**Background**

Laboratories and instrument makers need a clean rough vacuum behind turbomolecular pumps and in load locks, spectrometers and dryers. Oil-sealed pumps foul these systems. We want a dry scroll vacuum pump that stands on a bench or in a frame and runs from an ordinary socket.

**Goals**

- Pump at least 20 m³/h at its best inlet pressure and reach 0.05 mbar or lower.
- Keep all oil and grease out of the pumped gas.
- Pass 150 g/h of water vapour without condensing it inside.
- Let no air back through the outlet if power fails.
- Run continuously with the inlet at up to 40 mbar, and start against atmosphere several times a day.
- Run two years between services. The wearing seals must then be renewable with hand tools, without disturbing shaft bearings or electronics.
- Start, stop, standby and speed must be set at the pump. Remote control is also needed.

**Constraints**

- Volume: 4,000 a year.
- Size: within 480 mm long, 320 mm wide and 340 mm high, including ports, feet and lifting point.
- Mass: 30 kg at most, with a point for a hoist.
- Mains: 100–127 V and 200–240 V from a 10 A socket, through an IEC 60320 C14 inlet with protective earth.
- Surroundings: indoor air at 5–40 °C. No cooling water.
- Inlet: ISO-KF DN 25, facing up. Outlet: ISO-KF DN 25, facing sideways.
- Mounting: four M8 bolts, 120 mm apart across the pump and 220 mm along it. It must also stand free on a bench.
- Signals: 15-way D-sub plug for remote control, USB type B for service.

## Design

## How much the scrolls must sweep

Leakage takes part of the swept volume, so 20 m³/h delivered needs clearly more than that displaced. I use a 4 mm wrap, 44 mm high, on a 6 mm orbit. The last turn of the wrap is 487 mm long and has 12 mm of free width, so a turn sweeps 487 × 12 × 44 = 257 cm³. At 1,800 rpm that is 27.8 m³/h. A 30 mm wrap would save length but sweep only 18.9 m³/h, below the target before any leakage.

The innermost turn is 165 mm long, so the gas is squeezed about 1 : 3. Starting against atmosphere is the worst torque case. Adiabatic compression takes about 18.5 J a turn, or 2.9 N·m. With friction I allow 3.5 N·m, which is 660 W at the shaft.

## Keeping grease out while the scroll orbits

The moving scroll must circle without turning. Three small cranks at its rim would do it, but their greased bearings would sit in the gas room behind rubbing seals. A stainless bellows does both jobs: it bends sideways, hardly twists, and keeps every bearing and the motor in air. It is 110 mm inside, 135 mm outside and 130 mm long.

The price is thrust. Air inside the bellows pushes the scroll forward: at the mean radius of 61.25 mm, 0.1 N/mm² gives about 1,180 N. Its flexing life is also the least certain thing in the pump. Two years are 1,800 × 60 × 17,520 = 1.9 billion orbits; the folds aren't drawn yet, and their fatigue stress must be worked out before release.

## Fitting motor and electronics into 480 mm

A belt-driven motor in its 149 mm barrel, even beside the narrowest part of the housing, would make the pump 120.5 + 74.5 + 149 = 344 mm wide against a limit of 320. The motor therefore sits in line behind the bearings.

The electronics case is 57 mm deep with its lid. Behind the end cover it would make the pump 489 mm long and block the cooling air. It goes under the vacuum room, between the legs, where the height is already needed.

## Carrying the thrust and setting the tip gap

The scroll runs on a back-to-back pair of 7205 angular contact bearings on the crank pin. Thrust passes through a retainer, these bearings, a washer and M8 screw on the pin's end, the shaft, its rear nut and the clamped trim plates, rotor and spacer into a double-row 3305, which bears on a shoulder in the housing. A 6206 supports the front of the shaft.

The load turns with the crank, so outer rings must not creep. Their aluminium seats are 0.04 mm tight. At 50 K warmer a 62 mm seat gains about 0.03 mm on the ring. That leaves 0.01 mm, but a ring may be 0.013 mm undersize, so seats and rings must be matched to be sure of the grip.

The tip gap is 0.2 mm. Five lengths each out by 0.05 mm would use it up, so a shim of 0.5 to 1.5 mm is chosen for each pump. Spring-backed by foam, PTFE strips in both wraps close the gap. The flanks are not meant to touch; they are milled with 0.15 mm clearance. What anodising, speed and heat leave of it is still to be calculated.

An iron counterweight of about 22 kg·mm balances the orbiting parts. Two steel plates behind the rotor cancel the couple.

## One casting to hold the line

The housing is A356 aluminium, cast in a permanent die, with bearing seats, scroll register and motor bore in one piece. Bolted sections would add joints to the vacuum wall and to the alignment. The vacuum and motor rooms are drawn along the shaft, with 1.5 mm of stock on the turned end faces.

The fixed scroll is cast in the same alloy, with its cooling fins. The orbiting scroll is forged 6061-T6 for strength in a thin wrap. Both are machined and anodised.

At 4,000 a year, dies also pay for the A380 end cover and drive case, and moulds for the PC-ABS cowl and glass-filled grille. Panel, lid and clamp rings are laser cut, because they are flat. Shaft and fittings are turned.

## Valves for vapour and for power cuts

A spring-loaded FKM pad covers a 14 mm outlet seat. An estimated 1.1 N of spring force over that area opens it at about 0.07 bar. When flow stops, it shuts.

For vapour, a hand knob admits air through a 1.2 mm jet, about 12 l/min. If the outlet gas is at 70 °C, nearly a third of it can be steam, so 0.72 m³/h of air carries some 240 g/h. A second pad stops process gas escaping by this path.

## Motor, mains and cooling

An eight-pole magnet rotor, 68.8 mm across and 40 mm long, drives the shaft. At 3.5 N·m its gap shear is 3.5 / (2π × 0.0344² × 0.04) = 12 kPa, modest for an air-cooled motor. The inverter takes both mains ranges. With losses and the fan, the 660 W at the shaft becomes about 730 W, or 7.3 A at 100 V.

A bought 150 × 38 mm fan blows over the fixed scroll, along the housing fins and out through the end cover. At an estimated 150 m³/h, 730 W warms the air by about 15 K. The drive case has its own fins.

## Order of assembly

1. Weld the bellows to its flanges.
2. Build the crankshaft, orbiting bearings, scroll, counterweight and bellows as a cartridge.
3. Press the front bearing into the housing and insert the cartridge from the front.
4. From behind, fit shim, rear bearing and cap. The cap's screws also pull down the bellows' rear flange. Clamp the bearing with a temporary sleeve and nut, gauge the tip gap under thrust and correct the shim.
5. Fit spacer, stator, rotor, trim plates, nut and end cover.
6. Wire and test the drive on the bench, then screw it up between the legs and join its plugs.
7. Fit the fixed scroll, plug in the fan and fit the cowl.
8. Add valves, fittings, knob, eye and feet. Run in and leak test.

For service, the knob, ballast body and exhaust fitting come out first, because they pass through the cowl. Then two screws and the fan's plug free the cowl, and four screws the fixed scroll. Two slots in the joint take a lever.

## Check against the brief

- **20 m³/h:** to be tested; 27.8 m³/h is displaced.
- **0.05 mbar:** to be tested.
- **No oil or grease in the gas:** met by the layout; the shaft's and scroll's bearings and the motor lie on the air side of the bellows.
- **150 g/h of water:** to be tested; the estimate is 240 g/h and depends on a hot outlet.
- **No return through the outlet:** to be tested for leakage.
- **Continuous duty at 40 mbar, starts at atmosphere:** to be tested.
- **Two years between services:** to be tested; bellows and tip seals decide it.
- **Seal renewal:** met, from the front, with bearings and drive left in place.
- **Controls:** five keys and the D-sub are provided; functions to be tested.
- **Size:** met, 432 × 282 × 302 mm of 480 × 320 × 340 mm.
- **Mass and hoist point:** met, 25.6 kg of 30 kg, with an M8 eye.
- **Mains:** C14 inlet and earth met; 7.3 A calculated at 100 V, to be tested.
- **5–40 °C without water:** to be tested at 5 °C and 40 °C.
- **Ports, bolts and signal sockets:** met, with KF 25 up and sideways, slots for M8 at 120 × 220 mm, a 15-way D-sub and USB-B. Rubber feet let it stand free.
- **4,000 a year:** processes chosen for it; not shown until cycle times are worked out.

Three weak spots stay open. A cracked bellows ends the vacuum at once; the buyer must say whether the inlet needs a self-closing valve. Every pump needs its own shim. If power fails with the ballast knob open, air still enters through the jet, so the user must close it to hold vacuum. A ballast valve that shuts without power would cure this, but the model has none; the buyer's answer on both valves isn't in yet.

design.py (build123d, millimetres) builds the pieces and their assembly, and ends with product, the parts list, where each made piece names the folder of its shop programs. Its other words: bodies: what moves as one, the first standing still; joins: how the copies of a body hold; joints: a tree, each at 0 in the pose drawn; holds_by: the pair that keeps a setting, or hand, or load; stops: copies that meet at the end of a range; couples: gears, screws, belts and cables; followers: pushed along until they touch; springs: their two ends; order: each copy with the way it comes from, and how far; show: about six seconds of the product at work; in_place: wound, tied or threaded where it sits; yearly: how many are made in a year; spec: the ratings, loads, sizes and flows of such a product; turn: leaves its place by turning; harnesses: wires and cables with their ends, holds and runs, cut to length. Part 1 of 3:

FILE: design.py
"""Dry scroll vacuum pump, 20 m3/h, with a bellows-sealed orbit drive and its own inverter."""
from functools import cache
from math import ceil, cos, radians, sin, sqrt, tan

from build123d import *


# Stations are x along the shaft. Housing, covers, fixed scroll and crankshaft share one origin: on the shaft, at the cowl's rim.
AXIS = 160  # the shaft above the floor
JOINT, REAR = 6, -279  # the housing's two faces
FLANGE_R, BARREL_R, SPIGOT_R, SCREW_R = 120.5, 74.5, 107, 113
STOCK, DRAFT = 1.5, 1.5  # on castings

# Housing
CONE = [(-195, BARREL_R), (-150, 80.5), (-114, 90.5), (-77, 101.5), (-34, 113), (JOINT + STOCK, FLANGE_R)]
ROOM = [(-150, 74), (-114, 83), (-77, 94.5), (-45, 102.5), (-31, 104.5)]
FIN_PITCH, FIN_ROOT, FIN_DRAFT, DECK = 17.5, 4.2, 1.2, 75.7
FIN_WAVE = [(REAR - STOCK, 104), (-240, 98), (-200, 95.5), (-163, 99), (-124, 112), (-87, 121), (-45, 121), (-3, 117.5)]  # the tips' radius
FIN_NOTCH = [(REAR - STOCK, 100), (-255, 100), (-234, 95), (-212, 86), (-189, 96)]
LUG_R, LUG_Z, LUG_END, EAR_R, EAR = 19, 76, -231, 11.5, (89, -52.5)
EYE_X, EYE_Z, INLET = -119, 104.5, (-79, -55, 98)
SOLE, LEGS, LEG_Y, BASE_WALL = 3.5 - AXIS, (-217, -21), 94.5, 6
TOES, SLOT_Y, SLOT_W, FOOT_Y = (-235, 0), 60, 9, 75  # slots for M8
FEET_X, TOE_T, EARTH_AT = (-224, -12), (15, 11.5), (-226, -86)
BULKHEAD, HUB_END, HUB_R = (-196, -180), -103, 39
HOLLOW_H, LEAD_HOLE, LEAD_HOLE_D, FAN_HOLE = 81, -206.5, 18, (-40, -124)  # the holes pass the plugs of stator and fan
LEVER_W, LEVER_GAP, LEVER_R = 12, 3, 112  # two slots in the joint, behind the cowl's notches, to lever the fixed scroll off

# Bearings as (bore, land, outside, width): a preloaded back-to-back pair under the scroll, a double row that takes the thrust, and a plain one in front
BEARINGS = {7205: (25, 33.6, 52, 15), 3305: (25, 36.8, 62, 25.4), 6206: (30, 40.2, 62, 16)}
TIGHT, SLIP, NIP = 0.04, 0.01, 0.3  # the load turns with the crank: outer rings stay tight when 50 K warm, inner rings slide. Cold, that closes the raceways 0.015 to 0.02: both shaft bearings have C3 play. Clamped rings stand proud of their seats
SEAT_R, ORBIT_R = (BEARINGS[6206][2] - TIGHT) / 2, (BEARINGS[7205][2] - TIGHT) / 2
JOURNAL_R, FRONT_JOURNAL_R = (BEARINGS[3305][0] - SLIP) / 2, (BEARINGS[6206][0] - SLIP) / 2

THROW, WRAP_T, WRAP_H, QUARTERS, FIRST_R, SHIFT = 6, 4, 44, 16, 10, (-5, -3)  # 257 cm3 a turn
WRAP_START = 1.75  # the pockets open at the wrap's inner end, squeezed about 1 : 3
PITCH, FLANK_GAP, TIP_GAP = 2 * (WRAP_T + THROW), 0.15, 0.2  # as milled; anodising, speed and heat close the flanks further
CHANNEL, INTAKE = WRAP_T / 2 + THROW + FLANK_GAP, 0.45  # half its width; quarters that it runs on past the wrap
SEAL_T, SEAL_W, GROOVE_W, GROOVE_H, BACKING = 2, 1.9, 2, 3.3, (1.7, 2)  # each tip seal floats on a foam strip that is squeezed by a quarter
PINCH_W, PINCH_R = 1.8, 3
TIPS = -22
FLOOR, PLATE = TIPS + WRAP_H, TIPS - TIP_GAP  # the fixed and the orbiting floor
NOSE_R, REGISTER, FLANGE_BACK, BACK, FIN_TOP, POST_TOP, POST_Z = 100, -6, 18, 30, 58, 60, 96
SCROLL_FINS = (20, 35, 75, 90, 105)
PLATE_R, RIM_T, PLATE_T, BOSS_R, PILOT_R, PILOT_H = 100, 7, 13, 36, 53, 3
ORBIT_SEAT, POCKET = (-47, -17), (22, -10)  # from the orbiting floor
CORD, GLAND_W, GLAND_H, SEAL_R = 3, 4, 2.3, 57  # the large O-rings

# Drive train
FRONT_BEARING, PRELOAD, REAR_BEARING = HUB_END - BEARINGS[6206][3], 3, BULKHEAD[0] - NIP
REAR_SEAT, SHIM_T = REAR_BEARING + BEARINGS[3305][3], 1  # the shim is picked for each pump, 0.5 to 1.5, from the tip gap as gauged under the full thrust
COLLAR, WEIGHT_R, WEIGHT_END, WEIGHT_SKIRT, WEIGHT_GAP = (-81, -77), 47.8, -45, 13, 1.5
STACK, STACK_L, STATOR_R, GAP_R, ROTOR_R, ROTOR_BORE = -260, 40, 62.5, 35, 34.4, 22
SLOTS, POLES, MAGNET, SLOT_R, TOOTH_W, SLOT_MOUTH = 12, 8, (3, 18), (37.5, 54), 9, 2.5
COIL_R, END_TURN, LINER_T, LINER_OUT, LINER_BEND = (40.5, 55.5), 12, 0.25, 3, 0.5  # the slot liners stand out of the stack, and keep the wire 3 from bare steel
STATOR_PLAY, STATOR_LOCK, NOTCH = 0.06, STACK + 10, (6.4, 1.5)  # the stator slides out for a change of bearings; a set screw in this notch takes its torque
CUSHION_R, CUSHION_H = 60.5, 2.4  # the end cover presses it to its shoulder through an O-ring
TRIM_T, TRIM_R, TRIM_HUB = 20, GAP_R - 1, 17  # the trim weight is two plates
SHAFT_END, KEY_SOCKET = -292.5, (4, 7)  # for a hex key, to turn the pump by hand
FRONT_KEY, REAR_KEY = (-90, 16, 8, 7, 4), (-250, 50, 6, 6, 3.5)  # DIN 6885: middle, length, width, height, depth in the shaft
BELLOWS_R, REAR_RING, FRONT_RING = (55, 67.5), (68, 6), (80, 4)  # the flanges' radius and thickness
LIP_R, LIP_H = (BELLOWS_R[1] - 0.8, BELLOWS_R[1]), 2.5  # on each flange a lip, about as thick as the bellows' plies together, lies flush with its last fold and takes the edge weld
BELLOWS = (BULKHEAD[1] + REAR_RING[1] + LIP_H, PLATE - PLATE_T - FRONT_RING[1] - LIP_H)
ROOM_FLOOR = -(FRONT_RING[0] + THROW + 1.5)  # the vacuum room's flat floor lies clear of the front flange's orbit
RING_T, SWAY = 3, THROW / 2  # the bellows bends from the shaft's axis to the crank's; it stands straight between them

# Ports: all three are M26 x 1.5 on an O-ring; the two fittings end in ISO-KF DN 25
PORT, PORT_D, PORT_PITCH, PORT_L, PORT_BOSS, PORT_GLAND = 112, 26, 1.5, 14, 18, (32.4, 1.9)
PORT_CLEAR = (26.4, 3)  # a counterbore for the plain collar under each shoulder
KF_D, KF_RIM, KF_TAPER, KF_RECESS, KF_NECK, KF_BORE = 40, 3, 15, (26.2, 2.5), 28, 20
BREAK = 0.3  # on the fittings' open edges
INLET_H, EXHAUST_H, INLET_FLATS, EXHAUST_FLATS = 27, 37, (27, 2, 10), (32, 12, 10)  # spanner flats: across, from, high
EXHAUST = Plane((43, 0, -15), (1, 0, 0), (0, -1, 0))
BALLAST_TILT, BALLAST_OFF = 25, 22
BALLAST = Plane((48, 0, 0), (1, 0, 0), (0, -1, 0)).rotated((-BALLAST_TILT, 0, 0))
BALLAST.origin += BALLAST.y_dir * BALLAST_OFF
PAD_D, PAD_T, PAD_HOLE, SPRING_L, EXHAUST_LIFT, BALLAST_LIFT = 18, 8, (6, 5.5), 10, 3, 1.5
PAD_NIB, BYPASS = (5.2, 1.6, 1), (7, 8, 2)  # three nibs (bore, wide, high) snap over the exhaust spigot's head; air passes the open ballast pad by a scallop (off centre, across, deep)
EXHAUST_SEAT, BALLAST_PORT = PORT - PORT_L - SPRING_L - PAD_T, 57
WEB, WEB_HOLES = 4, (7.2, 5)
HEAD_R, HEAD_H, HEAD_HEX, JET_R, BALL_R, PIN_Z, PIN_L, DETENT_L, SEAT_D = 14, 21, (24, 7), 5, 9.5, 11, 32, 10.5, 14
KNOB_R, KNOB_H, KNOB_WALL, KNOB_GAP, KNOB_BAR, DIMPLE = 17.5, 20, 2.8, 0.1, (41, 3.6, 2, 4.8), 0.9  # the bar: long, wide, from, high
BALLAST_ON, RELEASE = 90, 130  # the knob clicks in at 0 and at the first; at the second its bayonet lets go, and a socket reaches the body's hexagon
CATCH_AT, CATCH_H, CATCH_RAMP = 108, 1.5, (7, 35)  # between them it rises on its spring to a square stop, and turns on only if pushed in; the ramp: off centre, angle
PIN_AT = 180 + RELEASE / 2

# Cowl: half the rim from top to bottom as (radius, what the skirt adds); then the dome's control points as (x, height over the snout, share of the skirt)
RIM = [(125.5, 0), (125.5, 0), (126, 0), (131.5, 0), (132.5, 0), (132.5, 0), (132.5, 0), (132.5, 0), (132, 0), (131, 12), (130, 33), (129, 43), (128.5, 31), (128, 17), (127.5, 9), (127.5, 8.5)]
RIM_ANGLES = [0, 14, 28, 42, 57, 73, 90, 105, 118, 127, 135, 141, 148, 158, 169, 180]
DOME = [(0, 46, 1), (45, 44, 0.62), (78, 41.5, 0.3), (81.5, 28.5, 0.16), (84, 0, 0)]
WALL, SNOUT_R, SNOUT_END, MOUTH_R, COWL_END, COWL_FLAT = 3, (85.5, 83), 120, 76.5, 130, 127.5
RIB_WAVE = [(3, 131.3), (28, 131.3), (54, 129), (80, 122), (101, 108), (119, 98), (127, 86)]  # the tips' radius
SHORT_RIB = [(76, 113), (92, 100), (100, 76), (104, 40), (105, 0)]
CORNER_R, RIB_ROOT_R, PAD_ROOT_R, SHUT_OFF = WALL / 2, 1, 0.8, 3  # inside corners; the lean of pins that shut on the core
COWL_PADS = [(BALLAST, 135, 26.5, 24.5, 23.5), (EXHAUST, COWL_FLAT + 0.8, 24, 28, 6)]  # port, top, half the width, reach, corner
FAN, FAN_L, FAN_R, FAN_LUGS, FAN_PLATE, FAN_TURN = 62, 38, 75, 162, 4, 55  # the round 150 fan's catalogue sizes
GRILLE, GRILLE_T, GRILLE_RINGS, GRILLE_EAR = FAN + FAN_PLATE, 3, range(23, 73, 7), (84, 35)
GRILLE_H = SNOUT_END - WALL - 0.5 - GRILLE

# End cover
COVER_RIM, COVER_DOME, COVER_END, COVER_R, PLUG_D = -288, -295, -302, 105, 20

# Drive, about the middle of its case's floor; places on the panel are (x, z)
DRIVE = (-121, 0, 10)
CASE_X, CASE_Y, CASE_H, CASE_WALL = 74, (-83, LEG_Y), 56, 2.5
CASE_FINS = [(4 + 10 * k, tip) for k, tip in enumerate((115, 119, 121, 121, 119, 115))]
PANEL_T, FILM_T, KEY_D, KEY_H, KEY_PITCH = 3, 0.28, 12, 0.3, 14.75
LAMPS = [(-40 + KEY_PITCH * k, 26.5) for k in range(8)]
KEYS = [(x, 37.5) for x, _ in LAMPS[1:5]] + [(LAMPS[1][0], 15.5)]
MAINS, USB, DSUB, DSUB_SPAN = (-60, 35), (12, 14.5), (50, 17.2), 33.3  # IEC 60320 C14, USB-B, DA-15
JACK_POSTS = [(DSUB[0] + side * DSUB_SPAN / 2, DSUB[1]) for side in (-1, 1)]
PANEL_SCREWS, STANDOFFS, STANDOFF_L = [(x, 5.5) for x in (-58, -14, 64)], [(-40, 45), (-40, 15), (-5, 15), (11, 46), (62, 45)], 16
KEY_HOLE, STANDOFF_D, PANEL_SINK = 11.6, 4.2, (3.4, 6.8)
CASE_EARS, LID_T = [(x, y) for x in (-80, 80) for y in (-75, 75)], 0.8
BOARD_T, POWER_Z, POWER_BOARD, CONTROL_BOARD = 1.6, 11, (-69, -52, 69, 88), (-47, 9.5, 70, 53)
EARTH_POST, MODULE, MODULE_SIZE = (-26, -59), (25, 52), (44.4, 22, 5.4)
POSTS = [(-54.5, 6.5), (-64, -47), (-26, -47), (64, -47), (-64, 32.5), (-64, 83), (MODULE[0] - 30, MODULE[1]), (MODULE[0] + 30, MODULE[1])]  # the first earths the mains filter
RECTIFIER, RECTIFIER_SIZE, BOOSTERS, BOOSTER_SIZE = (-29, -11), (22, 18.5, 3.5), [(-57, 47), (-57, 68)], (21, 16, 5)  # GBU and TO-247 cases, lying under the board
RECTIFIER_LEGS, BOOSTER_LEGS = (RECTIFIER[0], RECTIFIER[1] + 12), [(x + 13, y) for x, y in BOOSTERS]  # bent up through the board
MODULE_PAD, SMALL_PAD, PAD_SQUEEZE = (44, 20, 2), (24, 20, 2), 0.5

# Wiring
MAINS_PINS, TAB, TAB_END = {"L": (-2, 7), "N": (-2, -7), "PE": (2, 0)}, (4.8, 0.8, 7), -26  # the mains inlet's quick-connect tabs
TAIL_Y, TAIL_Z = 57, 49.5  # two tails leave the drive's rear wall: the motor's on the fins' side, the thermistor's on the panel's
TIES_Y, TIE_Z, TIE_HOLE, TIE_MOUNT = (TAIL_Y, -14, -32, -62), 24, 4.8, (8, 8, 6)  # under them, a tie on each side of each plug pair
BOND_EAR, BOND_EAR_H = (-85, 30), 9  # takes the earth strap to the housing, far enough from the wall for a driver
CLIP_BORE, CLIP_T, CLIP_W, CLIP_REACH = 4, 1, 8, 7  # P-clips; the last is from screw to lead
CLIP_POST, CLIP_POST_H = POSTS[6], 35  # carries the motor's tail over the gap between the bus capacitors
CLIP_BOSS, CLIP_BOSS_X, CLIP_TURN = (-85, -69), 61, 25  # in the cowl, for the fan's lead


def polar(r, angle, centre=(0, 0)):
    return centre[0] + r * cos(radians(angle)), centre[1] + r * sin(radians(angle))


def bolt_circle(r, count, start=0):
    return [polar(r, start + 360 * k / count) for k in range(count)]


def slope(length, angle=DRAFT):
    return length * tan(radians(angle))


def across(x):
    """The plane square to the shaft at station x; on it, a point is (y, z)."""
    return Plane.YZ.offset(x)


# Screw patterns, as (y, z)
SCROLL_SCREWS = [polar(SCREW_R, a) for a in (55, 125, 235, 305)]
COVER_SCREWS = bolt_circle(68.5, 3, 30)
COWL_SCREWS = [(0, POST_Z), (0, -POST_Z)]
FAN_SCREWS, GRILLE_SCREWS = bolt_circle(FAN_LUGS / 2, 2, FAN_TURN), [(i * GRILLE_EAR[0], k * GRILLE_EAR[1]) for i in (-1, 1) for k in (-1, 1)]
REAR_SCREWS, FRONT_SCREWS, RETAINER_SCREWS = bolt_circle(46.5, 6), bolt_circle(74, 6), bolt_circle(31, 6)
SCROLL_DOWEL, REAR_DOWEL, FRONT_DOWEL = polar(SCREW_R, 290), polar(46.5, 90), polar(74, 90)
PITCHES = {3: 0.5, 4: 0.7, 5: 0.8, 6: 1, 8: 1.25}


def turned(profile, axis=Axis.Z):
    """A solid of revolution: (r, z) points about Z, or (r, x) points about X."""
    with BuildPart() as part:
        with BuildSketch(Plane.XZ if axis == Axis.Z else Plane.YX):
            with BuildLine():
                Polyline(profile, close=True)
            make_face()
        revolve(axis=axis)
    return part.part


def tube(bore, outside, z0, z1):
    return turned([(bore / 2, z0), (outside / 2, z0), (outside / 2, z1), (bore / 2, z1)])


def peg(plane, at, r, length, angle=DRAFT):
    """A drafted boss or core pin that narrows from the plane along its normal."""
    return plane.location * Pos(*at) * turned([(0, 0), (r, 0), (r - slope(abs(length), angle), length), (0, length)])


def hole(at, along, d, depth, tap=0, ream=False, sink=0):
    """A drilled hole; tap is the depth of its thread, sink the diameter of its countersink."""
    return {"at": tuple(at), "along": tuple(along), "d": d, "depth": depth, "tap": tap, "ream": ream, "sink": sink}


def drilled(holes):
    """What the drills, taps and reamers take out."""
    cuts = []
    for h in holes:
        r, core = h["d"] / 2, (h["d"] - PITCHES[h["d"]] if h["tap"] else h["d"]) / 2
        thread = [(r, h["tap"]), (core, h["tap"])] if h["tap"] else []
        mouth = [(h["sink"] / 2 + 0.5, -0.5), (r, h["sink"] / 2 - r)] if h["sink"] else [(r, -0.5)]
        cuts.append(Plane(h["at"], z_dir=h["along"]).location * turned([(0, -0.5), *mouth, *thread, (core, h["depth"]), (0, h["depth"] + 0.6 * core)]))
    return cuts


def port_cut(depth):
    """A threaded port with its O-ring recess, down from z = 0."""
    r, core, gland, clear = PORT_D / 2, (PORT_D - PORT_PITCH) / 2, PORT_GLAND[0] / 2, PORT_CLEAR[0] / 2
    return turned([(0, 1), (gland, 1), (gland, -PORT_GLAND[1]), (clear, -PORT_GLAND[1]), (clear, -PORT_CLEAR[1]), (r, -PORT_CLEAR[1]),
                   (r, -PORT_L - 1), (core, -PORT_L - 1), (core, -depth), (0, -depth)])


def quarter(k):
    """Centre, radius and start angle of the wrap's k-th quarter circle. Seen from the fan it unwinds clockwise, so a shaft that turns the other way drives the pockets inward."""
    return polar(PITCH / 8 * sqrt(2), 225 - 90 * k, SHIFT), FIRST_R + k * PITCH / 4, -90 * k


def spiral(s, offset=0):
    """The point s quarters along the wrap's middle line, offset outward."""
    centre, r, start = quarter(int(s))
    return polar(r + offset, start - 90 * (s - int(s)), centre)


def spiral_line(start, end, offset):
    marks = [start, *range(int(start) + 1, ceil(end)), end]
    return Wire([Edge.make_three_point_arc(*[spiral(s, offset) for s in (a, (a + b) / 2, b)]) for a, b in zip(marks, marks[1:])])


def band(start, end, half, offset=0):
    """A strip with round ends along the spiral."""
    with BuildSketch() as sketch:
        with BuildLine():
            add([spiral_line(start, end, offset + side) for side in (-half, half)])
            for s, turn in ((start, -90), (end, 90)):
                ThreePointArc(spiral(s, offset - half), polar(half, -90 * s - turn, spiral(s, offset)), spiral(s, offset + half))
        make_face()
    return sketch.face()


def seal_groove(start, end, offset=0):
    """A tip seal's groove. Each half turn two bumps pinch the strip, so that it stays in with the scroll face down."""
    with BuildSketch() as groove:
        add(band(start, end, GROOVE_W / 2, offset))
        with Locations([spiral(k + 0.5, offset + side * (PINCH_W / 2 + PINCH_R)) for k in range(int(start) + 1, end, 2) for side in (-1, 1)]):
            Circle(PINCH_R, mode=Mode.SUBTRACT)
    return groove.face()


def tapered(face, x0, x1):
    """A (y, z) outline between two stations, its ends drafted away from the housing's parting."""
    lean = slope(110)
    with BuildPart() as part:
        extrude(across(x0 - 5) * face, x1 - x0 + 10, dir=(1, 0, 0))
        with BuildSketch():
            Polygon((x0 - lean, 0), (x0, -110), (x1, -110), (x1 + lean, 0), (x1, 110), (x0, 110), align=None)
        extrude(amount=200, both=True, mode=Mode.INTERSECT)
    return part.part


# ---- Housing

def housing_fin(level):
    """One pair of wavy fins, right through the barrel. The top one is the deck; the lowest has a finger notch."""
    z = level * FIN_PITCH
    wave = [(x, sqrt(r * r - z * z)) for x, r in (FIN_WAVE if level > -3 else FIN_NOTCH + FIN_WAVE[3:])]
    edge = FIN_ROOT - slope(130, FIN_DRAFT)
    with BuildPart() as fin:
        with BuildSketch(Plane.XY.offset(z)):
            with BuildLine():
                Spline(wave)
                mirror(about=Plane.XZ)
                for x, y in (wave[0], wave[-1]):
                    Line((x, -y), (x, y))
            make_face()
        extrude(amount=7, both=True)
        with BuildSketch(across(REAR - 5)):
            Polygon((0, DECK if level == 4 else z + FIN_ROOT), (-130, z + edge), (-130, z - edge), (0, z - FIN_ROOT), (130, z - edge), (130, z + edge), align=None)
        extrude(amount=-REAR + 10, mode=Mode.INTERSECT)
        fillet(fin.edges().filter_by(GeomType.LINE, reverse=True), 1.4)
    return fin.part


@cache
def housing_barrel():
    """Motor barrel and cone, flat underneath where the drive sits."""
    roof = DRIVE[2] + CASE_H + 1.5 - AXIS
    with BuildPart() as barrel:
        with BuildSketch():
            with BuildLine():
                Spline(CONE, tangents=((1, 0), (1, 0.15)))
                Polyline(CONE[-1], (CONE[-1][0], 0), (REAR - STOCK, 0), (REAR - STOCK, BARREL_R), CONE[0])
            make_face()
        revolve(axis=Axis.X)
        with BuildSketch(Plane.XZ):
            Polygon((LEGS[0], roof), (LEGS[0], roof - 40), (-42, roof - 40), (-44, roof), align=None)
        extrude(amount=100, both=True, mode=Mode.SUBTRACT)
    return barrel.part


def housing_base():
    """Shoulders, legs, slotted toes and the duct for the motor leads."""
    with BuildSketch() as shoulder:
        with BuildLine():
            Polyline((0, -63), (91, -69.5))
            ThreePointArc((91, -69.5), (103.5, -84), (LEG_Y + 0.5, -99))
            Polyline((LEG_Y + 0.5, -99), (0, -102))
            mirror(about=Plane.YZ)
        make_face()
    with BuildSketch() as duct:
        Polygon((0, -80), (-47.5, -82), (-47.5, SOLE), (47.5, SOLE), (47.5, -82), align=None)
        fillet(duct.vertices().filter_by_position(Axis.Y, -83, -81), 6)
    with BuildSketch() as toe:
        Polygon((0, SOLE + TOE_T[0]), (-LEG_Y, SOLE + TOE_T[1]), (-LEG_Y, SOLE), (LEG_Y, SOLE), (LEG_Y, SOLE + TOE_T[1]), align=None)
    with BuildPart() as toes:
        add(tapered(toe.face(), *TOES))
        chamfer(toes.edges().filter_by(Axis.Z).filter_by(lambda e: abs(e.center().Y) > 1), 9)
    with BuildSketch() as legs:
        Polygon((-LEG_Y, SOLE), (LEG_Y, SOLE), (LEG_Y, -95), (-LEG_Y, -95), align=None)
    with BuildPart() as base:
        add([tapered(legs.face(), *LEGS), toes.part, tapered(shoulder.face(), LEGS[0] - 2, LEGS[1] + 9), tapered(duct.face(), LEGS[0] - 12, LEGS[0] + 5)])
        with BuildSketch(Plane.XY.offset(SOLE)):
            Polygon((LEGS[0], 6.5), (TOES[0] - 6, 5), (TOES[0] - 7, 0), (TOES[0] - 6, -5), (LEGS[0], -6.5), align=None)
        extrude(amount=85)
    return base.part


@cache
def housing_outside():
    with BuildSketch() as ears:
        with BuildLine():
            ThreePointArc((EAR[0], EAR[1] + EAR_R), (EAR[0] + EAR_R, EAR[1]), (EAR[0], EAR[1] - EAR_R))
            Line((0, EAR[1] + EAR_R + 2), (EAR[0], EAR[1] + EAR_R))
            Line((0, EAR[1] - EAR_R - 3), (EAR[0], EAR[1] - EAR_R))
            mirror(about=Plane.YZ)
        make_face()
    with BuildPart() as lug:
        with BuildSketch(across(REAR - STOCK)):
            with BuildLine():
                ThreePointArc(polar(LUG_R, 10, (0, LUG_Z)), (0, LUG_Z + LUG_R), polar(LUG_R, 170, (0, LUG_Z)))
                Polyline(polar(LUG_R, 170, (0, LUG_Z)), (-LUG_R - 1.5, 68), (LUG_R + 1.5, 68), polar(LUG_R, 10, (0, LUG_Z)))
            make_face()
        extrude(amount=60)
        split(bisect_by=Plane((LUG_END, 0, LUG_Z), z_dir=(1, 0, 0.12)), keep=Keep.BOTTOM)
        fillet(lug.faces().sort_by(Axis.X)[-1].edges().filter_by_position(Axis.Z, 69, 100), 2)
    with BuildPart() as body:
        add([housing_fin(level) for level in range(-3, 5)])
        with BuildSketch(Plane.XY.offset(DECK - 2.4)):  # the deck's two sunk panels
            with Locations((-203, 39), (-203, -39)):
                SlotOverall(128, 22)
        extrude(amount=5, taper=-20, mode=Mode.SUBTRACT)
        add(housing_barrel())
        add([housing_base(), lug.part, tapered(ears.face(), REAR - 5, REAR + 9), tapered(ears.face(), -240, -234)])
        add(Pos(EYE_X, 0) * turned([(0, 72), (27, 72), (11.2, EYE_Z + 1.1), (0, EYE_Z + 1.1)]))
        fillet(body.edges(Select.NEW), 12)
        with BuildSketch(Plane.XZ.offset(-INLET[1])):  # the inlet's boss flares into the deck
            x = INLET[0]
            with BuildLine():
                Polyline((x + 22.8, 79), (x + 22, INLET[2] + 1), (x, INLET[2] + 1), (x, 69), (x + 30.5, 69), (x + 30.5, 71))
                RadiusArc((x + 30.5, 71), (x + 22.8, 79), 8.5)
            make_face()
        revolve(axis=Axis(INLET, (0, 0, 1)))
        for side in (-1, 1):
            with BuildSketch(Plane((JOINT, side * LEVER_R, 0), (1, 0, 0), (0, side, 0))):
                Rectangle(2 * LEVER_GAP, LEVER_W)
            extrude(amount=12, taper=-DRAFT, mode=Mode.SUBTRACT)
        split(bisect_by=across(REAR - STOCK))
    return body.part


@cache
def housing_cores():
    """The rooms that slides form: vacuum room, motor room and the hollow over the drive"""
    face, hub, wall = BULKHEAD[1] + STOCK, HUB_END + STOCK, BULKHEAD[0] - STOCK
    with BuildPart() as vacuum:
        add(turned([(0, -150), (25, -150), (26, FRONT_BEARING + STOCK), (SEAT_R - 2, FRONT_BEARING + STOCK), (SEAT_R - 1.5, hub), (HUB_R - 3, hub), (HUB_R - 1.5, face + 10), (HUB_R + 1.2, face + 7), (HUB_R + 1.6, face), (70.5, face),
                    *[(r, x) for x, r in ROOM], (SPIGOT_R - 1.2, JOINT + 5), (0, JOINT + 5)], Axis.X))
        with BuildSketch(Plane.XZ):
            Polygon((-130, ROOM_FLOOR + 2), (-130, ROOM_FLOOR - 40), (-35, ROOM_FLOOR - 40), (-36, ROOM_FLOOR), align=None)
        extrude(amount=100, both=True, mode=Mode.SUBTRACT)
    with BuildPart() as motor:
        add(turned([(0, -150), (25, -150), (26, REAR_SEAT - STOCK), (SEAT_R - 2.2, REAR_SEAT - STOCK), (SEAT_R - 1.5, wall), (59.5, wall), (61.5, REAR - 5), (0, REAR - 5)], Axis.X))
        add(peg(across(REAR - 5), (0, LUG_Z + 3), 10.5, 46))
    with BuildPart() as hollow:
        with BuildSketch(Plane.XY.offset(SOLE - 1)):
            with Locations((sum(LEGS) / 2, 0)):
                RectangleRounded(LEGS[1] - LEGS[0] - 2 * BASE_WALL + 3, 2 * (LEG_Y - BASE_WALL) + 2, 4)
        extrude(amount=HOLLOW_H + 1, taper=1)
        add(housing_barrel(), mode=Mode.SUBTRACT)
        top = DRIVE[2] + CASE_H - AXIS
        add([peg(Plane.XY.offset(top + 22), (DRIVE[0] + x * 1.01, y), 8.5, LID_T - 22) for x, y in CASE_EARS], mode=Mode.SUBTRACT)
        for y, z, depth in ((-80, top - 5.5, 40), (120, top + 1.5, 40)):  # windows for keypad and fins
            with BuildSketch(Plane.XZ.offset(-y)):
                with Locations((DRIVE[0], SOLE - 1)):
                    Trapezoid(2 * CASE_X + 4, z - SOLE + 1, 89, align=(Align.CENTER, Align.MIN))
            extrude(amount=depth)
        with BuildSketch(Plane.XY.offset(SOLE - 1)):
            with Locations((LEGS[0] + 3, 0)):
                RectangleRounded(22, 84, 4)
        extrude(amount=69, taper=1)
        add(peg(Plane.XY.offset(SOLE - 1), (LEAD_HOLE, 0), LEAD_HOLE_D / 2 + 3.5, HOLLOW_H + 1, 1))  # a seat for the lead sleeve
        with BuildSketch(Plane.XY.offset(SOLE - 1)):
            with Locations([(x, y) for x in (TOES[0] - 3, TOES[1] + 3) for y in (-SLOT_Y, SLOT_Y)]):
                SlotOverall(32, SLOT_W + 0.6)
        extrude(amount=17, taper=1)
    return vacuum.part, motor.part, hollow.part


def ring(r0, r1, x0, x1):
    return [(r0, x0), (r1, x0), (r1, x1), (r0, x1)]


FRONT_TURNING = [  # (r, x) outlines of what is turned away from each end
    ring(0, 125, JOINT, JOINT + 3),
    [(0, -31), (SPIGOT_R, -31), (SPIGOT_R, JOINT - 2.5), (SPIGOT_R + 0.9, JOINT), (0, JOINT)],
    ring(0, 45, HUB_END, HUB_END + 3),
    ring(HUB_R, REAR_RING[0] + 1, BULKHEAD[1], HUB_END),
    ring(SEAL_R, SEAL_R + GLAND_W, BULKHEAD[1] - GLAND_H, BULKHEAD[1]),
    [(0, FRONT_BEARING), (SEAT_R, FRONT_BEARING), (SEAT_R, HUB_END - 1), (SEAT_R + 0.5, HUB_END), (0, HUB_END)]]
REAR_TURNING = [
    ring(0, 125, REAR - 3, REAR),
    [(0, REAR), (STATOR_R + 0.5, REAR), (STATOR_R + 0.5, STACK - 3), (STATOR_R, STACK - 1), (STATOR_R, STACK + STACK_L), (0, STACK + STACK_L)],
    ring(0, 56, BULKHEAD[0] - 3, BULKHEAD[0]),
    [(0, REAR_SEAT), (SEAT_R, REAR_SEAT), (SEAT_R, BULKHEAD[0] + 1), (SEAT_R + 0.5, BULKHEAD[0]), (0, BULKHEAD[0])]]
TOE_FALL = (TOE_T[0] - TOE_T[1]) / LEG_Y
EARTH = Plane((*EARTH_AT, SOLE + TOE_T[0] + TOE_FALL * EARTH_AT[1]), (1, 0, 0), (0, -TOE_FALL, 1))  # on the rear toe's drafted top
BOND, SENSOR = [Plane((LEGS[0] + 12, y, SOLE + HOLLOW_H), (0, -1, 0), (0, 0, -1)) for y in (30, -30)]  # the housing's own earth stud, and its thermistor
HOUSING_HOLES = [
    *[hole((JOINT, *p), (-1, 0, 0), 6, 18, 15) for p in SCROLL_SCREWS], hole((JOINT, *SCROLL_DOWEL), (-1, 0, 0), 4, 9, ream=True),
    *[hole((REAR, *p), (1, 0, 0), 5, 15, 12) for p in COVER_SCREWS],
    *[hole((BULKHEAD[0], *p), (1, 0, 0), 5.5, 17) for p in REAR_SCREWS], hole((BULKHEAD[0], *REAR_DOWEL), (1, 0, 0), 4, 18, ream=True),
    *[hole((DRIVE[0] + x, y, DRIVE[2] + CASE_H + LID_T - AXIS), (0, 0, 1), 4, 11, 9) for x, y in CASE_EARS],
    hole((LEAD_HOLE, 0, SOLE + HOLLOW_H), (0, 0, 1), LEAD_HOLE_D, 17), hole((LEGS[1] + 2, *FAN_HOLE), (-1, 0, 0), 12, 10),
    hole(EARTH.offset(-12).origin, EARTH.z_dir, 4, 16, 14), *[hole(stud.origin, (0, 0, 1), 4, 11, 9) for stud in (BOND, SENSOR)], hole((STATOR_LOCK, 0, -BARREL_R), (0, 0, 1), 6, 17, 15)]
EYE_HOLE = hole((EYE_X, 0, EYE_Z), (0, 0, -1), 8, 16.5, 14.5)
INLET_DEPTH = 38


def make_housing():
    with BuildPart() as housing:
        add(housing_outside())
        add(list(housing_cores()), mode=Mode.SUBTRACT)
        add([turned(cut, Axis.X) for cut in FRONT_TURNING + REAR_TURNING], mode=Mode.SUBTRACT)
        add([Pos(*INLET) * tube(0, 46, 0, 2), Pos(EYE_X, 0, EYE_Z) * tube(0, 26, 0, 2)], mode=Mode.SUBTRACT)
        add([Pos(*INLET) * port_cut(INLET_DEPTH), *drilled([*HOUSING_HOLES, EYE_HOLE])], mode=Mode.SUBTRACT)
    return housing.part


# ---- End cover

@cache
def cover_shapes():
    """The cover's outside, the room cored from the motor side, and the pins that core it from the back."""
    back = Plane((REAR, 0, 0), (0, 1, 0), (-1, 0, 0))
    rim, dome, end = REAR - COVER_RIM, REAR - COVER_DOME, REAR - COVER_END

    def stator_ring(root):
        tip = REAR - STACK + CUSHION_H
        return back.location * turned([(CUSHION_R + side * (CORD / 2 + slope(z - tip, 1)), z) for side, z in ((-1, tip), (1, tip), (1, root), (-1, root))])

    with BuildSketch() as outline:
        Circle(COVER_R)
        Polygon((0, DECK), (-110, 71.5), (-110, -63.5), (0, -67), (110, -63.5), (110, 71.5), align=None, mode=Mode.INTERSECT)
        Circle(BARREL_R + 0.5)
        with Locations((0, LUG_Z)):
            Circle(LUG_R)
        with Locations(EAR, (-EAR[0], EAR[1])):
            Circle(EAR_R - 0.2)
    with BuildSketch() as windows:
        Circle(COVER_R - 6)
        Circle(BARREL_R + 2, mode=Mode.SUBTRACT)
        with Locations((0, 16)):
            Rectangle(220, 102, mode=Mode.INTERSECT)
    with BuildPart() as outside:
        extrude(across(REAR) * outline.face(), rim, dir=(-1, 0, 0), taper=3)
        for window in windows.faces():
            extrude(across(COVER_RIM - 1) * window, rim + 2, dir=(1, 0, 0), taper=3, mode=Mode.SUBTRACT)
        add(back.location * turned([(0, 1), (BARREL_R - 1.5, 1), (BARREL_R - 2.5, dome - 3), (BARREL_R - 6, dome), (0, dome)]))
        for level in range(-3, 4):
            z = level * FIN_PITCH
            reach = sqrt((COVER_R - 3) ** 2 - z * z)
            with BuildPart() as rib:
                with BuildSketch(Plane.XY.offset(z)):
                    Polygon((REAR, reach), (COVER_RIM - 2, reach - 1), (COVER_END + 1.5, reach - 26), (COVER_END + 1.5, 26 - reach), (COVER_RIM - 2, 1 - reach), (REAR, -reach), align=None)
                extrude(amount=3, both=True)
                with BuildSketch(Plane.XZ):
                    Polygon((REAR, z - 2.6), (REAR, z + 2.6), (COVER_END, z + 1.4), (COVER_END, z - 1.4), align=None)
                extrude(amount=110, both=True, mode=Mode.INTERSECT)
        add([stator_ring(2), peg(back.offset(1), (0, 0), 27, end - 1, 3), *[peg(back, (y, -z), 11.5, end - 1, 2) for y, z in COVER_SCREWS]])
        with BuildSketch(back.offset(dome - 1)):
            with Locations((0, -3 * FIN_PITCH)):
                SlotOverall(64, 29)  # pad for the rating label
        extrude(amount=end - dome, taper=4)
    with BuildPart() as room:
        add(back.location * turned([(0, -1), (BARREL_R - 5, -1), (BARREL_R - 6, dome - 5), (BARREL_R - 8, dome - 3), (23.5, dome - 3), (23, end - 6), (0, end - 6)]))
        with BuildSketch(back.offset(dome - 4)):
            with Locations((0, -3 * FIN_PITCH)):
                SlotOverall(57, 22)
            Circle(CUSHION_R, mode=Mode.INTERSECT)
        extrude(amount=end - dome, taper=4)
        add([stator_ring(end), *[peg(back.offset(end - 1), (y, -z), 10.5, -end, 3) for y, z in COVER_SCREWS]], mode=Mode.SUBTRACT)
        add([peg(back.offset(-1), p, r, rim - 2, 4) for p, r in (((0, -LUG_Z - 8), 7.5), ((EAR[0] - 1, -EAR[1]), 8), ((1 - EAR[0], -EAR[1]), 8), ((68, -EAR[1]), 8), ((-68, -EAR[1]), 8))])
    pins = [back.location * Pos(y, -z) * turned([(0, 0), (2.75, 0), (3, 6), (6.2, 6), (7.2, end), (0, end)]) for y, z in COVER_SCREWS]
    return outside.part, room.part, [*pins, back.location * turned([(0, end - 3), (13.5, end - 3), (14, end), (0, end)])]


PLUG_HOLE = hole((COVER_END + 1, 0, 0), (1, 0, 0), PLUG_D + 0.2, 7)


def make_end_cover():
    outside, room, pins = cover_shapes()
    with BuildPart() as cover:
        add(outside)
        add([room, *pins, *drilled([PLUG_HOLE])], mode=Mode.SUBTRACT)
    return cover.part


def make_plug():
    return turned([(0, 2), (11, 2), (12, 1), (12, 0), (10, 0), (10, -3), (10.7, -3), (9.5, -5.5), (7.5, -5.5), (7.5, -0.5), (0, -0.5)])


# ---- Cowl

def cowl_body(inset):
    """Dome, skirt and snout, as a solid; inset by the wall it is the room inside."""
    rim = [(90 - a, *row) for a, row in zip(RIM_ANGLES, RIM)]
    rim += [(180 - a, min(r, COWL_FLAT / cos(radians(a))) if -20 < a < 5 else r, skirt) for a, r, skirt in rim[-2:0:-1]]
    root, dome = SNOUT_R[0] - 4, Edge.make_bezier(*DOME)
    with BuildPart() as body:
        for k in range(9):
            (x, height, flare), way = dome @ (k / 8), dome % (k / 8)
            normal = Vector(-way.Y, way.X).normalized()
            points = [Vector(polar(root + (r - root) * height / DOME[0][1] + skirt * flare, a)) for a, r, skirt in rim]
            ways = [(points[(i + 1) % len(rim)] - points[i - 1]).normalized() for i in range(len(rim))]
            with BuildSketch(across(x - inset * normal.X - (inset > 0 and k == 0))):
                with BuildLine():
                    add(Edge.make_spline([p + Vector(w.Y, -w.X) * inset * normal.Y for p, w in zip(points, ways)], periodic=True, parameters=list(range(len(rim) + 1))))
                make_face()
        loft()
        r0, r1, end = SNOUT_R[0] - inset, SNOUT_R[1] - inset, SNOUT_END - inset
        with BuildSketch():
            Polygon((70, 0), (end, 0), (end, r1), (70, r0 + 1), align=None)
        revolve(axis=Axis.X)
        if not inset:
            fillet(body.edges(Select.NEW), 5)
        fillet(body.faces().sort_by(Axis.X)[-1].edges(), CORNER_R if inset else 3.5)
    return body.part


def cowl_pad(plane, top, half, reach, corner, inset):
    """The raised pad round a port; inset by the wall it is the room under it."""
    start = -plane.origin.X - (inset > 0)
    with BuildPart() as pad:
        with BuildSketch(plane.offset(85)) as plan:
            Polygon((start, inset - half), (reach - inset, inset - half + 1.2), (reach - inset, half - inset - 1.2), (start, half - inset), align=None)
            fillet(plan.vertices().sort_by(Axis.X)[-2:], corner - inset)
        extrude(amount=55)
        split(bisect_by=Plane(plane.from_local_coords((-plane.origin.X, 0, top - inset)), z_dir=plane.z_dir + Vector(slope(1, 1), 0, 0)), keep=Keep.BOTTOM)
        fillet(pad.faces().sort_by(Axis(plane.origin, plane.z_dir))[-1].edges().sort_by(Axis.X)[1:], CORNER_R if inset else 2)
    return pad.part


def cowl_rib(level):
    """A rib that rises from the flanks and, if it is one of the middle five, bridges the fan's mouth."""
    z = level * FIN_PITCH
    wave = [(x, sqrt(min(r, 126.5 - x / 40 if level in (0, -1) else r) ** 2 - z * z)) for x, r in RIB_WAVE]
    wave = [*wave, (COWL_END - 1.1, 62), (COWL_END - 0.7, 32), (COWL_END - 0.5, 0)] if abs(level) < 3 else wave[:3] + SHORT_RIB
    if level < 1:  # each rib runs out into the wall
        wave[:2] = [(x, y - 3) for x, y in wave[:2]]
    elif level == 1:
        wave[:3] = [(x, y - 2.8) for x, y in wave[:3]]
    with BuildPart() as rib:
        with BuildSketch(Plane.XY.offset(z)):
            with BuildLine():
                edge = Spline(*wave, *[(x, -y) for x, y in wave[-2::-1]])
                Line(edge @ 0, edge @ 1)
            make_face()
        extrude(amount=3, both=True)
        with BuildSketch(Plane.XZ):
            Polygon((0, z - 2.95), (135, z - 1.7), (135, z + 1.7), (0, z + 2.95), align=None)
        extrude(amount=140, both=True, mode=Mode.INTERSECT)
        fillet(rib.edges().sort_by(SortBy.LENGTH)[-2:], 1.4)
    return rib.part


@cache
def cowl_shapes():
    """The cowl's outside, the room inside, the holes cored from the front, and the two side openings."""
    front = Plane((COWL_END, 0, 0), (0, 1, 0), (-1, 0, 0))
    features = [*[(cowl_rib(level), RIB_ROOT_R) for level in range(-3, 4)], *[(cowl_pad(*pad, 0), PAD_ROOT_R) for pad in COWL_PADS]]
    with BuildPart() as outside:
        add(cowl_body(0))
        for feature, root in features:
            add(feature)
            fillet(outside.edges(Select.NEW).filter_by_position(Axis.X, 0.5, COWL_END).sort_by(Axis.Y), root)
        with BuildSketch(across(SNOUT_END - 1)):
            SlotOverall(62, 26.5)  # pad for the badge
        extrude(amount=COWL_END - SNOUT_END + 1, taper=1)
    with BuildPart() as room:
        add([cowl_body(WALL), *[cowl_pad(*pad, WALL) for pad in COWL_PADS]])
        add(peg(across(SNOUT_END - WALL - 1), (0, 0), MOUTH_R + 0.1, WALL + 1, 1))
        with BuildSketch(across(SNOUT_END - 1)):
            SlotOverall(57, 21.5)
        extrude(amount=COWL_END - SNOUT_END - 1.5, taper=1)
        fillet(room.faces().sort_by(Axis.X)[-1].edges(), CORNER_R)
        add([peg(across(90), p, 6.8, POST_TOP - 90, 1) for p in COWL_SCREWS], mode=Mode.SUBTRACT)
        fillet(room.edges(Select.NEW), CORNER_R)
        add([peg(across(90), p, 4.4, GRILLE + GRILLE_T - 90, 1) for p in GRILLE_SCREWS], mode=Mode.SUBTRACT)
        fillet(room.edges(Select.NEW), CORNER_R)
        add(peg(across(90), CLIP_BOSS, 4.4, CLIP_BOSS_X - 90, 1), mode=Mode.SUBTRACT)
        fillet(room.edges(Select.NEW), CORNER_R)
        add([*[peg(across(GRILLE + GRILLE_T - 1), p, 1.45, 12, 0.5) for p in GRILLE_SCREWS], peg(across(CLIP_BOSS_X - 1), CLIP_BOSS, 1.45, 15.5, 0.5)])
        with BuildSketch(Plane.XZ):  # a notch in the rim on each side
            with BuildLine():
                Polyline((0, 14), (-1, 14), (-1, -14), (0, -14), (3, -8))
                ThreePointArc((3, -8), (7.5, 0), (3, 8))
                Line((3, 8), (0, 14))
            make_face()
        extrude(amount=136, both=True)
    wells = [front.location * Pos(y, -z) * turned([(0, 40), (4.6, 40), (4.1, COWL_END - POST_TOP - WALL), (2.3, COWL_END - POST_TOP - WALL), (2.25, COWL_END - POST_TOP), (0, COWL_END - POST_TOP)]) for y, z in COWL_SCREWS]
    keyholes = [peg(across(90), p, 5.7, -42, SHUT_OFF) for p in SCROLL_SCREWS]
    with BuildSketch(BALLAST.offset(133)) as opening:
        Circle(PORT_BOSS + 1.4)
        RectangleRounded(12, 42, 1.5)
    with BuildPart() as ballast:
        extrude(Pos(0, 7, 0) * opening.sketch, 75, dir=(0, -1, 0))
    return outside.part, room.part, wells + keyholes, [peg(EXHAUST.offset(118), (0, 0), PORT_BOSS + 1.2, 70, -1), ballast.part]


def make_cowl():
    outside, room, holes, ports = cowl_shapes()
    with BuildPart() as cowl:
        add(outside)
        add(room, mode=Mode.SUBTRACT)
        add(holes + ports, mode=Mode.SUBTRACT)
    return cowl.part


@cache
def grille_shapes():
    """The grille on the sleeve that carries the fan, and the room inside."""
    back, outer = GRILLE_H - GRILLE_T, FAN_R + 2.9

    def bar(middle, width):
        return [(middle - width / 2, back), (middle + width / 2, back), (middle + width / 2 - 0.15, GRILLE_H), (middle - width / 2 + 0.15, GRILLE_H)]

    with BuildPart() as outside:
        add(peg(Plane.XY, (0, 0), outer, GRILLE_H, 0.6))
        add(peg(Plane.XY.offset(GRILLE_H), (0, 0), FAN_R, -GRILLE_T, 3), mode=Mode.SUBTRACT)
        add([*[turned(bar(r, 1.8)) for r in GRILLE_RINGS], peg(Plane.XY.offset(back), (0, 0), 17, GRILLE_T, 3)])
        for k in range(8):
            with BuildSketch(Plane.YZ.rotated((0, 0, 45 * k)).offset(16)):
                Polygon(*bar(0, 2.4), align=None)
            extrude(amount=FAN_R - 15)
        with BuildSketch():
            for y, z in GRILLE_SCREWS:
                SlotCenterPoint((0.9 * y, 0.9 * z), (y, z), 10)
        extrude(amount=GRILLE_T, taper=2)
        add([peg(Plane.XY, p, 4.2, 10, 1) for p in FAN_SCREWS])
    pins = [*[peg(Plane.XY, p, 1.45, 10, 0.5) for p in FAN_SCREWS], *[peg(Plane.XY, p, 2, GRILLE_T, 1) for p in GRILLE_SCREWS]]
    return outside.part, [peg(Plane.XY, (0, 0), outer - 2.1, back, 0.6), *pins]


def make_grille():
    outside, room = grille_shapes()
    with BuildPart() as grille:
        add(outside)
        add(room, mode=Mode.SUBTRACT)
    return grille.part

# ---- Scrolls

def port_boss(plane, r, start, end):
    """A boss round a port's passage, standing on the fixed scroll's flange."""
    foot, lean = FLANGE_BACK - 1 - plane.origin.X, slope(50)
    with BuildPart() as boss:
        with BuildSketch(plane.offset(start - lean)):
            with BuildLine():
                arc = CenterArc((0, 0), r, -88, 176)
                Polyline(arc @ 1, (foot, r - foot / 28), (foot, foot / 28 - r), arc @ 0)
            make_face()
        extrude(amount=end - start + 2 * lean)
        with BuildSketch(Plane(plane.origin, plane.x_dir, -plane.y_dir)):
            Polygon((foot, start - lean), (foot + 50, start), (foot + 50, end), (foot, end + lean), align=None)
        extrude(amount=30, both=True, mode=Mode.INTERSECT)
        add(peg(across(FLANGE_BACK - 1), (0, 0), FLANGE_R - 0.6, 52, 1), mode=Mode.INTERSECT)
    return boss.part


@cache
def fixed_scroll_casting():
    """The outside as cast, and the cored channel"""
    with BuildPart() as outside:
        add(turned([(0, TIPS - 1), (NOSE_R + 0.8, TIPS - 1), (NOSE_R + 1.3, REGISTER - 1), (SPIGOT_R + 1, REGISTER - 1), (SPIGOT_R + 1.4, JOINT - 1), (FLANGE_R + 1.4, JOINT - 1),
                    (FLANGE_R + 1.1, FLANGE_BACK), (SPIGOT_R, FLANGE_BACK), (SPIGOT_R - 0.4, BACK), (0, BACK)], Axis.X))
        with BuildSketch(across(BACK)):
            with Locations([Rot(0, 0, side * angle) * Pos(76, 0) for angle in SCROLL_FINS for side in (-1, 1)]):
                SlotOverall(56, 5.5)
        extrude(amount=FIN_TOP - BACK, taper=2)
        add([peg(across(BACK), p, 8, POST_TOP - BACK, 2) for p in COWL_SCREWS])
        add([port_boss(EXHAUST, PORT_BOSS, 76, PORT + 0.6), port_boss(EXHAUST, 12, -12, 80), port_boss(BALLAST, PORT_BOSS, 77, PORT + 0.6), port_boss(BALLAST, 7, BALLAST_PORT - 9, 80)])
    with BuildPart() as channel:
        for x, half in ((TIPS - 1, CHANNEL - 0.8), (FLOOR - 1, CHANNEL - 2.3)):
            with BuildSketch(across(x)):
                add(band(0, QUARTERS + INTAKE, half))
        loft(ruled=True)
    return outside.part, channel.part


WINDOW, WINDOW_H = (QUARTERS + 0.17, QUARTERS + INTAKE, CHANNEL, 8), 14  # where the gas comes in through the rim
FIXED_GROOVE, ORBIT_GROOVE, SEAL_SHORT = (1, QUARTERS + 4), (WRAP_START, QUARTERS), 0.16  # the strips end about 20 short of their grooves
BALLAST_CHAMBER, SPRING_SEAT = PORT - PORT_L - PAD_T - BALLAST_LIFT, PORT - PORT_L - PAD_T - SPRING_L
FIXED_HOLES = [
    *[hole((JOINT, *p), (1, 0, 0), 6.6, 13) for p in SCROLL_SCREWS], hole((JOINT, *SCROLL_DOWEL), (1, 0, 0), 4.02, 14, ream=True, sink=6),
    *[hole((POST_TOP, *p), (-1, 0, 0), 4, 12, 10) for p in COWL_SCREWS]]
DISCHARGE = hole((FLOOR, *spiral(0.5)), (1, 0, 0), 12, EXHAUST.origin.X - FLOOR)
BLEED = hole((FLOOR, *tuple(BALLAST.from_local_coords((0, 0, BALLAST_PORT)))[1:]), (1, 0, 0), 4, BALLAST.origin.X - FLOOR)
PASSAGES = [hole(plane.from_local_coords((0, 0, start)), -plane.z_dir, d, start - end) for plane, d, start, end in ((EXHAUST, SEAT_D, EXHAUST_SEAT, -3), (BALLAST, 5, SPRING_SEAT, BALLAST_PORT - 2))]
FIXED_TURNING = [(0, TIPS), (NOSE_R, TIPS), (NOSE_R, REGISTER), (SPIGOT_R - 0.52, REGISTER), (SPIGOT_R - 0.02, REGISTER + 0.5), (SPIGOT_R - 0.02, JOINT), (FLANGE_R, JOINT), (FLANGE_R, FLANGE_BACK + 1)]
MAIN_GLAND = ring(SPIGOT_R - GLAND_H, SPIGOT_R, -3, -3 + GLAND_W)


def make_fixed_scroll():
    with BuildPart() as scroll:
        add(fixed_scroll_casting()[0])
        add([turned([*FIXED_TURNING, (FLANGE_R + 2, FLANGE_BACK + 1), (FLANGE_R + 2, TIPS - 2), (0, TIPS - 2)], Axis.X), turned(MAIN_GLAND, Axis.X)], mode=Mode.SUBTRACT)
        for face, depth in ((band(0, QUARTERS + INTAKE, CHANNEL), WRAP_H), (band(*WINDOW), WINDOW_H), (seal_groove(*FIXED_GROOVE, -PITCH / 2), GROOVE_H)):
            extrude(across(TIPS) * face, depth, dir=(1, 0, 0), mode=Mode.SUBTRACT)
        for plane, depth in ((EXHAUST, PORT - EXHAUST_SEAT), (BALLAST, PORT_L + 4)):
            add([plane.offset(PORT) * port_cut(depth), plane * tube(0, 40, PORT, PORT + 5)], mode=Mode.SUBTRACT)
        add([BALLAST * tube(0, PAD_D + 1, BALLAST_CHAMBER, PORT), BALLAST * tube(0, 8, SPRING_SEAT, PORT)], mode=Mode.SUBTRACT)
        add(BALLAST.location * Pos(-BYPASS[0], 0) * tube(0, BYPASS[1], BALLAST_CHAMBER - BYPASS[2], PORT), mode=Mode.SUBTRACT)
        add(drilled([*FIXED_HOLES, DISCHARGE, BLEED, *PASSAGES]), mode=Mode.SUBTRACT)
    return scroll.part


BOSS_END = ORBIT_SEAT[0] + NIP
ORBIT_BACK = [(BOSS_R - 0.5, BOSS_END), (BOSS_R, BOSS_END + 0.5), (BOSS_R, -PLATE_T - PILOT_H), (PILOT_R - 0.53, -PLATE_T - PILOT_H), (PILOT_R - 0.03, -PLATE_T - PILOT_H + 0.5),
              (PILOT_R - 0.03, -PLATE_T), (FRONT_RING[0], -PLATE_T), (FRONT_RING[0] + 3, -RIM_T), (PLATE_R, -RIM_T)]
ORBIT_BORE = [(ORBIT_R + 0.5, BOSS_END), (ORBIT_R, BOSS_END + 0.5), (ORBIT_R, ORBIT_SEAT[1]), (POCKET[0], ORBIT_SEAT[1]), POCKET, (0, POCKET[1])]
ORBIT_HOLES = [*[hole((*p, -PLATE_T), (0, 0, 1), 4, 9.8, 8.3) for p in FRONT_SCREWS], hole((*FRONT_DOWEL, -PLATE_T), (0, 0, 1), 4, 7.5, ream=True),
               *[hole((*p, BOSS_END), (0, 0, 1), 4, 13, 11) for p in RETAINER_SCREWS]]


def make_orbiting_scroll():
    with BuildPart() as scroll:
        add(turned([(0, 0), *ORBIT_BORE[::-1], *ORBIT_BACK, (PLATE_R, 0)]))
        extrude(band(WRAP_START, QUARTERS, WRAP_T / 2), WRAP_H, dir=(0, 0, 1))
        extrude(Pos(0, 0, WRAP_H) * seal_groove(*ORBIT_GROOVE), GROOVE_H, dir=(0, 0, -1), mode=Mode.SUBTRACT)
        add([turned(ring(SEAL_R, SEAL_R + GLAND_W, -PLATE_T, GLAND_H - PLATE_T)), *drilled(ORBIT_HOLES)], mode=Mode.SUBTRACT)
    return scroll.part


def flat(face, thickness):
    with BuildPart() as part:
        extrude(face, thickness, dir=(0, 0, 1))
    return part.part


def strip(groove, width, thickness, offset=0):
    return flat(band(groove[0], groove[1] - SEAL_SHORT, width / 2, offset), thickness)


def make_fixed_tip_seal():  # both seals are of a filled, long-wearing grade of PTFE
    return strip(FIXED_GROOVE, SEAL_W, SEAL_T, -PITCH / 2)


def make_orbiting_tip_seal():
    return strip(ORBIT_GROOVE, SEAL_W, SEAL_T)


# ---- Bellows and drive train

REAR_RING_HOLES = [*[hole((*p, 0), (0, 0, 1), 5, 10, 8) for p in REAR_SCREWS], hole((*REAR_DOWEL, 0), (0, 0, 1), 4.02, 9, ream=True, sink=6)]
FRONT_RING_HOLES = [*[hole((*p, 0), (0, 0, 1), 4.5, 6) for p in FRONT_SCREWS], hole((*FRONT_DOWEL, 0), (0, 0, 1), 4.02, 7, ream=True, sink=5)]
REAR_BORE, LEAD_IN = HUB_R + 0.03, 0.8


def flange(bore, radius, thickness, holes):
    """A ring with its sealing face at z = 0 and its weld lip on top."""
    with BuildPart() as part:
        add(turned([(bore + LEAD_IN, 0), (radius, 0), (radius, thickness), (bore, thickness), (bore, LEAD_IN)]))
        add(turned(ring(*LIP_R, thickness, thickness + LIP_H)))
        add(drilled(holes), mode=Mode.SUBTRACT)
    return part.part


def make_rear_flange():
    return flange(REAR_BORE, *REAR_RING, REAR_RING_HOLES)


def make_front_flange():
    return flange(PILOT_R, *FRONT_RING, FRONT_RING_HOLES)


def make_bellows():
    """The room that its folds take. Fitted, it sways by the throw"""
    return tube(2 * BELLOWS_R[0], 2 * BELLOWS_R[1], 0, BELLOWS[1] - BELLOWS[0])


def clamp_ring(bore, radius, screws, d):
    with BuildPart() as part:
        with BuildSketch():
            Circle(radius)
            Circle(bore, mode=Mode.SUBTRACT)
            with Locations(screws):
                Circle(d / 2, mode=Mode.SUBTRACT)
        extrude(amount=RING_T)
    return part.part


def make_bearing_retainer():
    return clamp_ring(22.5, BOSS_R, RETAINER_SCREWS, 4.5)


def make_bearing_cap():
    return clamp_ring(27, 54, REAR_SCREWS, 5.5)


PIN = (PLATE + ORBIT_SEAT[0], PLATE + ORBIT_SEAT[1] - 0.3)
THREAD_END, JOURNAL_END, SHOULDER = STACK - TRIM_T + 2.5, REAR_BEARING + 1, REAR_SEAT + SHIM_T  # with any shim, nut and spacer stay clear of the first two
SHAFT = [(9, SHAFT_END), (10, SHAFT_END + 1), (10, THREAD_END), (10.49, THREAD_END), (10.99, THREAD_END + 0.5), (10.99, JOURNAL_END), (12, JOURNAL_END), (JOURNAL_R, JOURNAL_END + 0.5),
         (JOURNAL_R, SHOULDER), (14.75, SHOULDER), (14.75, FRONT_BEARING - 2), (FRONT_JOURNAL_R, FRONT_BEARING - 1), (FRONT_JOURNAL_R, COLLAR[0]), (22, COLLAR[0]), (22, COLLAR[1])]
CRANK = [(15.5, COLLAR[1]), (15.5, PIN[0]), (JOURNAL_R, PIN[0]), (JOURNAL_R, PIN[1] - 0.5), (12, PIN[1])]
RELIEFS = [(8.8, THREAD_END - 3, THREAD_END), (12, SHOULDER - 2, SHOULDER), (14.5, COLLAR[0] - 2, COLLAR[0])]
PIN_RELIEF, PIN_HOLE = (12, PIN[0], PIN[0] + 2), hole((PIN[1], 0, THROW), (-1, 0, 0), 8, 21, 17)
SOCKET_HOLE, CENTRE_D = hole((SHAFT_END, 0, 0), (1, 0, 0), KEY_SOCKET[0], KEY_SOCKET[1] + 2), 5.5
